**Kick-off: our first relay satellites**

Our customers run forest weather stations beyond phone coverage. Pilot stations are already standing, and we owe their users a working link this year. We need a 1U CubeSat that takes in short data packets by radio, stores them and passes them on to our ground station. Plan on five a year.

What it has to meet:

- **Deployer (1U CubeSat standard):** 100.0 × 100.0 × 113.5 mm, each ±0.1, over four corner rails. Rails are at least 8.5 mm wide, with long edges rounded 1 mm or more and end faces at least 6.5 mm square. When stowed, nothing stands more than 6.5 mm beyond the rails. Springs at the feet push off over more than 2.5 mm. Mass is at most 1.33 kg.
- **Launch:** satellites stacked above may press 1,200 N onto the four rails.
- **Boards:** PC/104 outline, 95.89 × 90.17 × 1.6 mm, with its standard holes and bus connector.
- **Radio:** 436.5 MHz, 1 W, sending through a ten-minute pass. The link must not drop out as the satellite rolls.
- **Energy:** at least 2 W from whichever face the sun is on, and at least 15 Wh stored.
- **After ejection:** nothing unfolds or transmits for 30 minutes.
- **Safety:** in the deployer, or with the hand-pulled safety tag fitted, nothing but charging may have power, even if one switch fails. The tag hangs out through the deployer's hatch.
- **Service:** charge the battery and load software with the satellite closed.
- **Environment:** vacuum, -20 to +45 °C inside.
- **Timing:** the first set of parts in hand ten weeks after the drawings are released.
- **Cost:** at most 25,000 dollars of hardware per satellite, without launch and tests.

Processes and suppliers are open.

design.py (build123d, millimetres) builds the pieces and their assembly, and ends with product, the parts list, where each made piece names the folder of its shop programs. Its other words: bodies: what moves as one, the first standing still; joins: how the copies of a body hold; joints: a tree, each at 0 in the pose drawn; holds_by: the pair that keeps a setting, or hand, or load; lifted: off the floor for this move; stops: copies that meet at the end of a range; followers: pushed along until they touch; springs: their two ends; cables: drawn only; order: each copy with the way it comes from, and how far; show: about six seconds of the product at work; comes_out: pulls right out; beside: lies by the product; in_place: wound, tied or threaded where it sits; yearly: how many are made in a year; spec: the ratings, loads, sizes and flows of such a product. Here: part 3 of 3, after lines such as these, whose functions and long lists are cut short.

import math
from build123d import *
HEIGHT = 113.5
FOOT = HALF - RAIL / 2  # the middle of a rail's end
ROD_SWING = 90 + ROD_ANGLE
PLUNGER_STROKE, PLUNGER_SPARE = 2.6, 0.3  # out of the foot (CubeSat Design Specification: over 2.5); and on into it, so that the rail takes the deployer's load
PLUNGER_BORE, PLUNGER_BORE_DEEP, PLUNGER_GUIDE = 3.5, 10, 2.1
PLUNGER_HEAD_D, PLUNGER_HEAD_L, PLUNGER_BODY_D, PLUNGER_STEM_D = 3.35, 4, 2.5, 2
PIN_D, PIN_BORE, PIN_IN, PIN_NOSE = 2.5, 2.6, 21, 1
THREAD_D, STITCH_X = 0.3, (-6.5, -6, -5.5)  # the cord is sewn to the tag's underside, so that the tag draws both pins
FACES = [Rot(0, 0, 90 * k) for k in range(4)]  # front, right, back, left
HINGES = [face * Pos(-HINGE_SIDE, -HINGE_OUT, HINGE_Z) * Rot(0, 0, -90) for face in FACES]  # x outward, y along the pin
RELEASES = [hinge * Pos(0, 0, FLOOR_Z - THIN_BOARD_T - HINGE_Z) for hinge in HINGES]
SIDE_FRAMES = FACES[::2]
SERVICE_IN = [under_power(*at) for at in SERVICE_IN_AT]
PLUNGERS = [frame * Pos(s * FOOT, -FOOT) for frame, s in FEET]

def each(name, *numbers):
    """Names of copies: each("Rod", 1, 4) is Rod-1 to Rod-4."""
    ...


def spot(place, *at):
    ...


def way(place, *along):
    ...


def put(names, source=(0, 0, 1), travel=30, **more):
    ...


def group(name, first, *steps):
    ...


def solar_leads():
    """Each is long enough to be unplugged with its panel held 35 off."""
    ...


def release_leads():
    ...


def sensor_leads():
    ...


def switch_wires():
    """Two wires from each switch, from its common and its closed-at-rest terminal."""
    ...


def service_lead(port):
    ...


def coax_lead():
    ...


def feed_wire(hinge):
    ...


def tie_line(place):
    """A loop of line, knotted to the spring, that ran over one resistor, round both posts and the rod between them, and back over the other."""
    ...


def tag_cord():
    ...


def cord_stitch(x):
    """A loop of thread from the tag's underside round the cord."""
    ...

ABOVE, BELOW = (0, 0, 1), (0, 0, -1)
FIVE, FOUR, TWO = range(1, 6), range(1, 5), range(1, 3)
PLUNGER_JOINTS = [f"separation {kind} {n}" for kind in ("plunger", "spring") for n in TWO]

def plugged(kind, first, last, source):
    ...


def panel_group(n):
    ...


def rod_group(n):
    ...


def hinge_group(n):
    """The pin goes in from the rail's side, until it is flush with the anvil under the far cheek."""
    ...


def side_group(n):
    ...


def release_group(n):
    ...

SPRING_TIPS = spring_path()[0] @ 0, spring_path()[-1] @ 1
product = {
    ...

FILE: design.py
    "springs": [
        *[{"copy": f"Hinge spring-{n}", "from": ["frame", spot(h, *SPRING_TIPS[0])], "to": [f"rod {n}", spot(h, *SPRING_TIPS[1])]} for n, h in zip(FOUR, HINGES)],
        *[{"copy": f"Plunger spring-{n}", "from": ["frame", spot(p, 0, 0, PLUNGER_BORE_DEEP)], "to": [f"plunger {n}", spot(p, 0, 0, PLUNGER_HEAD_L)]} for n, p in zip(FOUR, PLUNGERS)],
    ],
    # Rails:
    #   solar    4.7 V 0.5 A a panel, opposite panels on one of three step-up converters, which hold them above 3.9 V
    #   charger  8.4 V, up to 0.5 A from the converters' 13 V; it takes only what the panels give, and lies on the battery's side of the inhibits
    #   battery  two cells in series, 7.4 V 2.6 Ah, fused 2 A; the power controller reads its voltage by a divider, also while the computer is off
    #   inhibits three transistors, one of them in the return, part battery, panels and charger from all users; each separation switch works one, each safety pin blocks one
    #   3.3 V    2 A step-down: computer, inertial board, sensors and coils, each behind a fused switch
    #   5 V      2 A step-down: the radio (25 mA listening, 0.5 A sending) and the burn resistors
    #   switches those of computer, inertial board and radio start softly; a buffer parts the inertial board from the I2C bus while it is off
    #   ground   joined to the shields and, by the stack's plated holes and spacers, to bare seats on the frame; the sources have a return of their own
    # Users:
    #   burn resistors   0.19 A each for 30 s (warm) to 60 s (cold), as the panel's thermistor tells, one at a time, from the power board's transistors by the four release leads
    #   torquer coils    73 mA each, from the computer's three bridges by the sensor leads and the stack headers
    #   sun sensors and thermistors   to the carrier's converters by the sensor leads
    #   separation and safety switches   to the power board's inhibit inputs, two wires each
    #   service socket   by two leads to the power board: 15 V 0.4 A to the charger with the satellite safe, the computer's console and reset, and all three controllers' debug ports
    #   antenna          1 W from the radio by the coaxial lead, then by a feed wire welded to each hinge pin
    "cables": [
        *solar_leads(), *sensor_leads(), *release_leads(), *switch_wires(), *map(service_lead, SERVICE_IN), coax_lead(),
        *map(feed_wire, HINGES), *[end for place in RELEASES for end in tie_line(place)], tag_cord(), *map(cord_stitch, STITCH_X),
    ],
    "order": [
        {"put": ["Bottom frame-1"]},
        *[group(f"pin {n}", f"Safety pin-{n}", put(f"Pin sleeve-{n}", (1, 0, 0), 8)) for n in TWO],
        group("safety", "Safety block-1", put(["@pin 1"], (1, 0, 0), 25), put(["@pin 2"], (1, 0, 0), 25),
              put(["Switch case-4", "Switch lever-4"], (0, -1, 0), 10), put(["Switch case-5", "Switch lever-5"], (0, 1, 0), 10),
              put(each("Switch screw", 7, 8), (0, -1, 0), 10), put(each("Switch screw", 9, 10), (0, 1, 0), 10)),
        put("@safety", BELOW), put(each("Block screw", 1, 2), BELOW), put("Panel cushion-1", BELOW),
        *[put([f"Detent body-{n}", f"Detent ball-{n}"], ABOVE, 10) for n in TWO],
        put("Service socket-1", BELOW), put(each("Floor screw", 9, 10), BELOW),
        put(each("Stack rod", 1, 4)), put(each("Short spacer", 1, 4), ABOVE, 100),
        *[{"group": f"cell {n}", "steps": [{"put": [f"Battery cell-{n}", *each("Cell tab", 2 * n - 1, 2 * n)]}, {"put": [f"Cell wrap-{n}"], "in_place": "wound"}]} for n in TWO],
        group("power", "Power board-1", *plugged("Power", 11, 15, BELOW), *plugged("Power", 16, 16, ABOVE), *plugged("Power", 17, 24, BELOW), *plugged("Signal", 13, 14, BELOW),
              put("Tall header-1"), put("Tall header-2"), put("Cell pad-1"), *[put(f"@cell {n}") for n in TWO],
              put(each("Cell clamp", 1, 2)), put(each("Clamp screw", 1, 4), BELOW)),
        put("@power", ABOVE, 90), put(each("Long spacer", 1, 4), ABOVE, 80),
        group("inertial", "Inertial board-1", put("Stack header-1"), put("Stack header-2"), put("Torquer coil-5")),
        put("@inertial", ABOVE, 65), put(each("Short spacer", 5, 8), ABOVE, 55),
        group("carrier", "Carrier board-1", put("Stack header-3"), put("Stack header-4"), *plugged("Signal", 7, 12, ABOVE), put(each("Module connector", 1, 2)),
              put(each("Module standoff", 1, 8)), put(["Computer board-1", "Radio board-1"]), put("Coax jack-1"), put(each("Module shield", 1, 2)),
              put(each("Standoff screw", 9, 16)), put("Coax plug-1")),
        put("@carrier", ABOVE, 50), put(each("Long spacer", 5, 8), ABOVE, 40), put(each("Stack shim", 1, 4)), put("Top frame-1"), put(each("Stack nut", 1, 4)),
        *[step for n, frame in zip(TWO, SIDE_FRAMES) for step in (side_group(n), put(f"@side {n}", way(frame, 0, -1)), put(each("Frame screw", 8 * n - 7, 8 * n), way(frame, 0, -1)))],
        *map(rod_group, FOUR), *map(hinge_group, FOUR),
        group("antenna", "Antenna board-1", put("Coax jack-2", BELOW), put("Coax plug-2", BELOW),
              *[step for n in FOUR for step in (put(f"@hinge {n}"), put(each("Hinge screw", 2 * n - 1, 2 * n), BELOW))]),
        put("@antenna"),
        *[step for n in FOUR for step in (release_group(n), put(f"@release {n}", BELOW), put(f"Floor screw-{2 * n}", BELOW), put(f"Line spring-{n}", BELOW), put(f"Floor screw-{2 * n - 1}", BELOW))],
        *map(panel_group, range(1, 7)),
        put("@panel 5", BELOW), put(each("Standoff screw", 1, 4), BELOW),
        put("@panel 6", ABOVE, 90), put(each("Standoff screw", 5, 8)),
        *[step for n, face in zip(FOUR, FACES) for step in (put(f"@panel {n}", way(face, 0, -1)), put(each("Panel screw", 4 * n - 3, 4 * n), way(face, 0, -1)))],
        group("tag", "Tag-1", put("Tag edging-1"), put(["Eyelet-1", "Eyelet washer-1"])),
        put("@tag"),
    ],
    "show": [
        {"move": {f"antenna {n}": ROD_SWING for n in FOUR}, "seconds": 1.5},
        {"move": {f"safety pin {n}": PIN_IN + 1 for n in TWO}, "seconds": 1},
        {"move": dict.fromkeys(PLUNGER_JOINTS, PLUNGER_STROKE), "seconds": 0.6},
        *[{"move": {f"antenna {n}": 0}, "seconds": 0.7} for n in FOUR],
    ],
    "beside": ["Tag-1", "Tag edging-1", "Eyelet-1", "Eyelet washer-1"],
    "spec": {"grams": 940, "volts": 7.4, "loads": [  # at launch the satellites above press 1200 N onto the four rails
        {"on": f"Side frame-{n}", "newtons": 300, "way": BELOW, "at": spot(frame, s * FOOT, -FOOT, HEIGHT)} for n, frame in zip(TWO, SIDE_FRAMES) for s in (-1, 1)]},
}
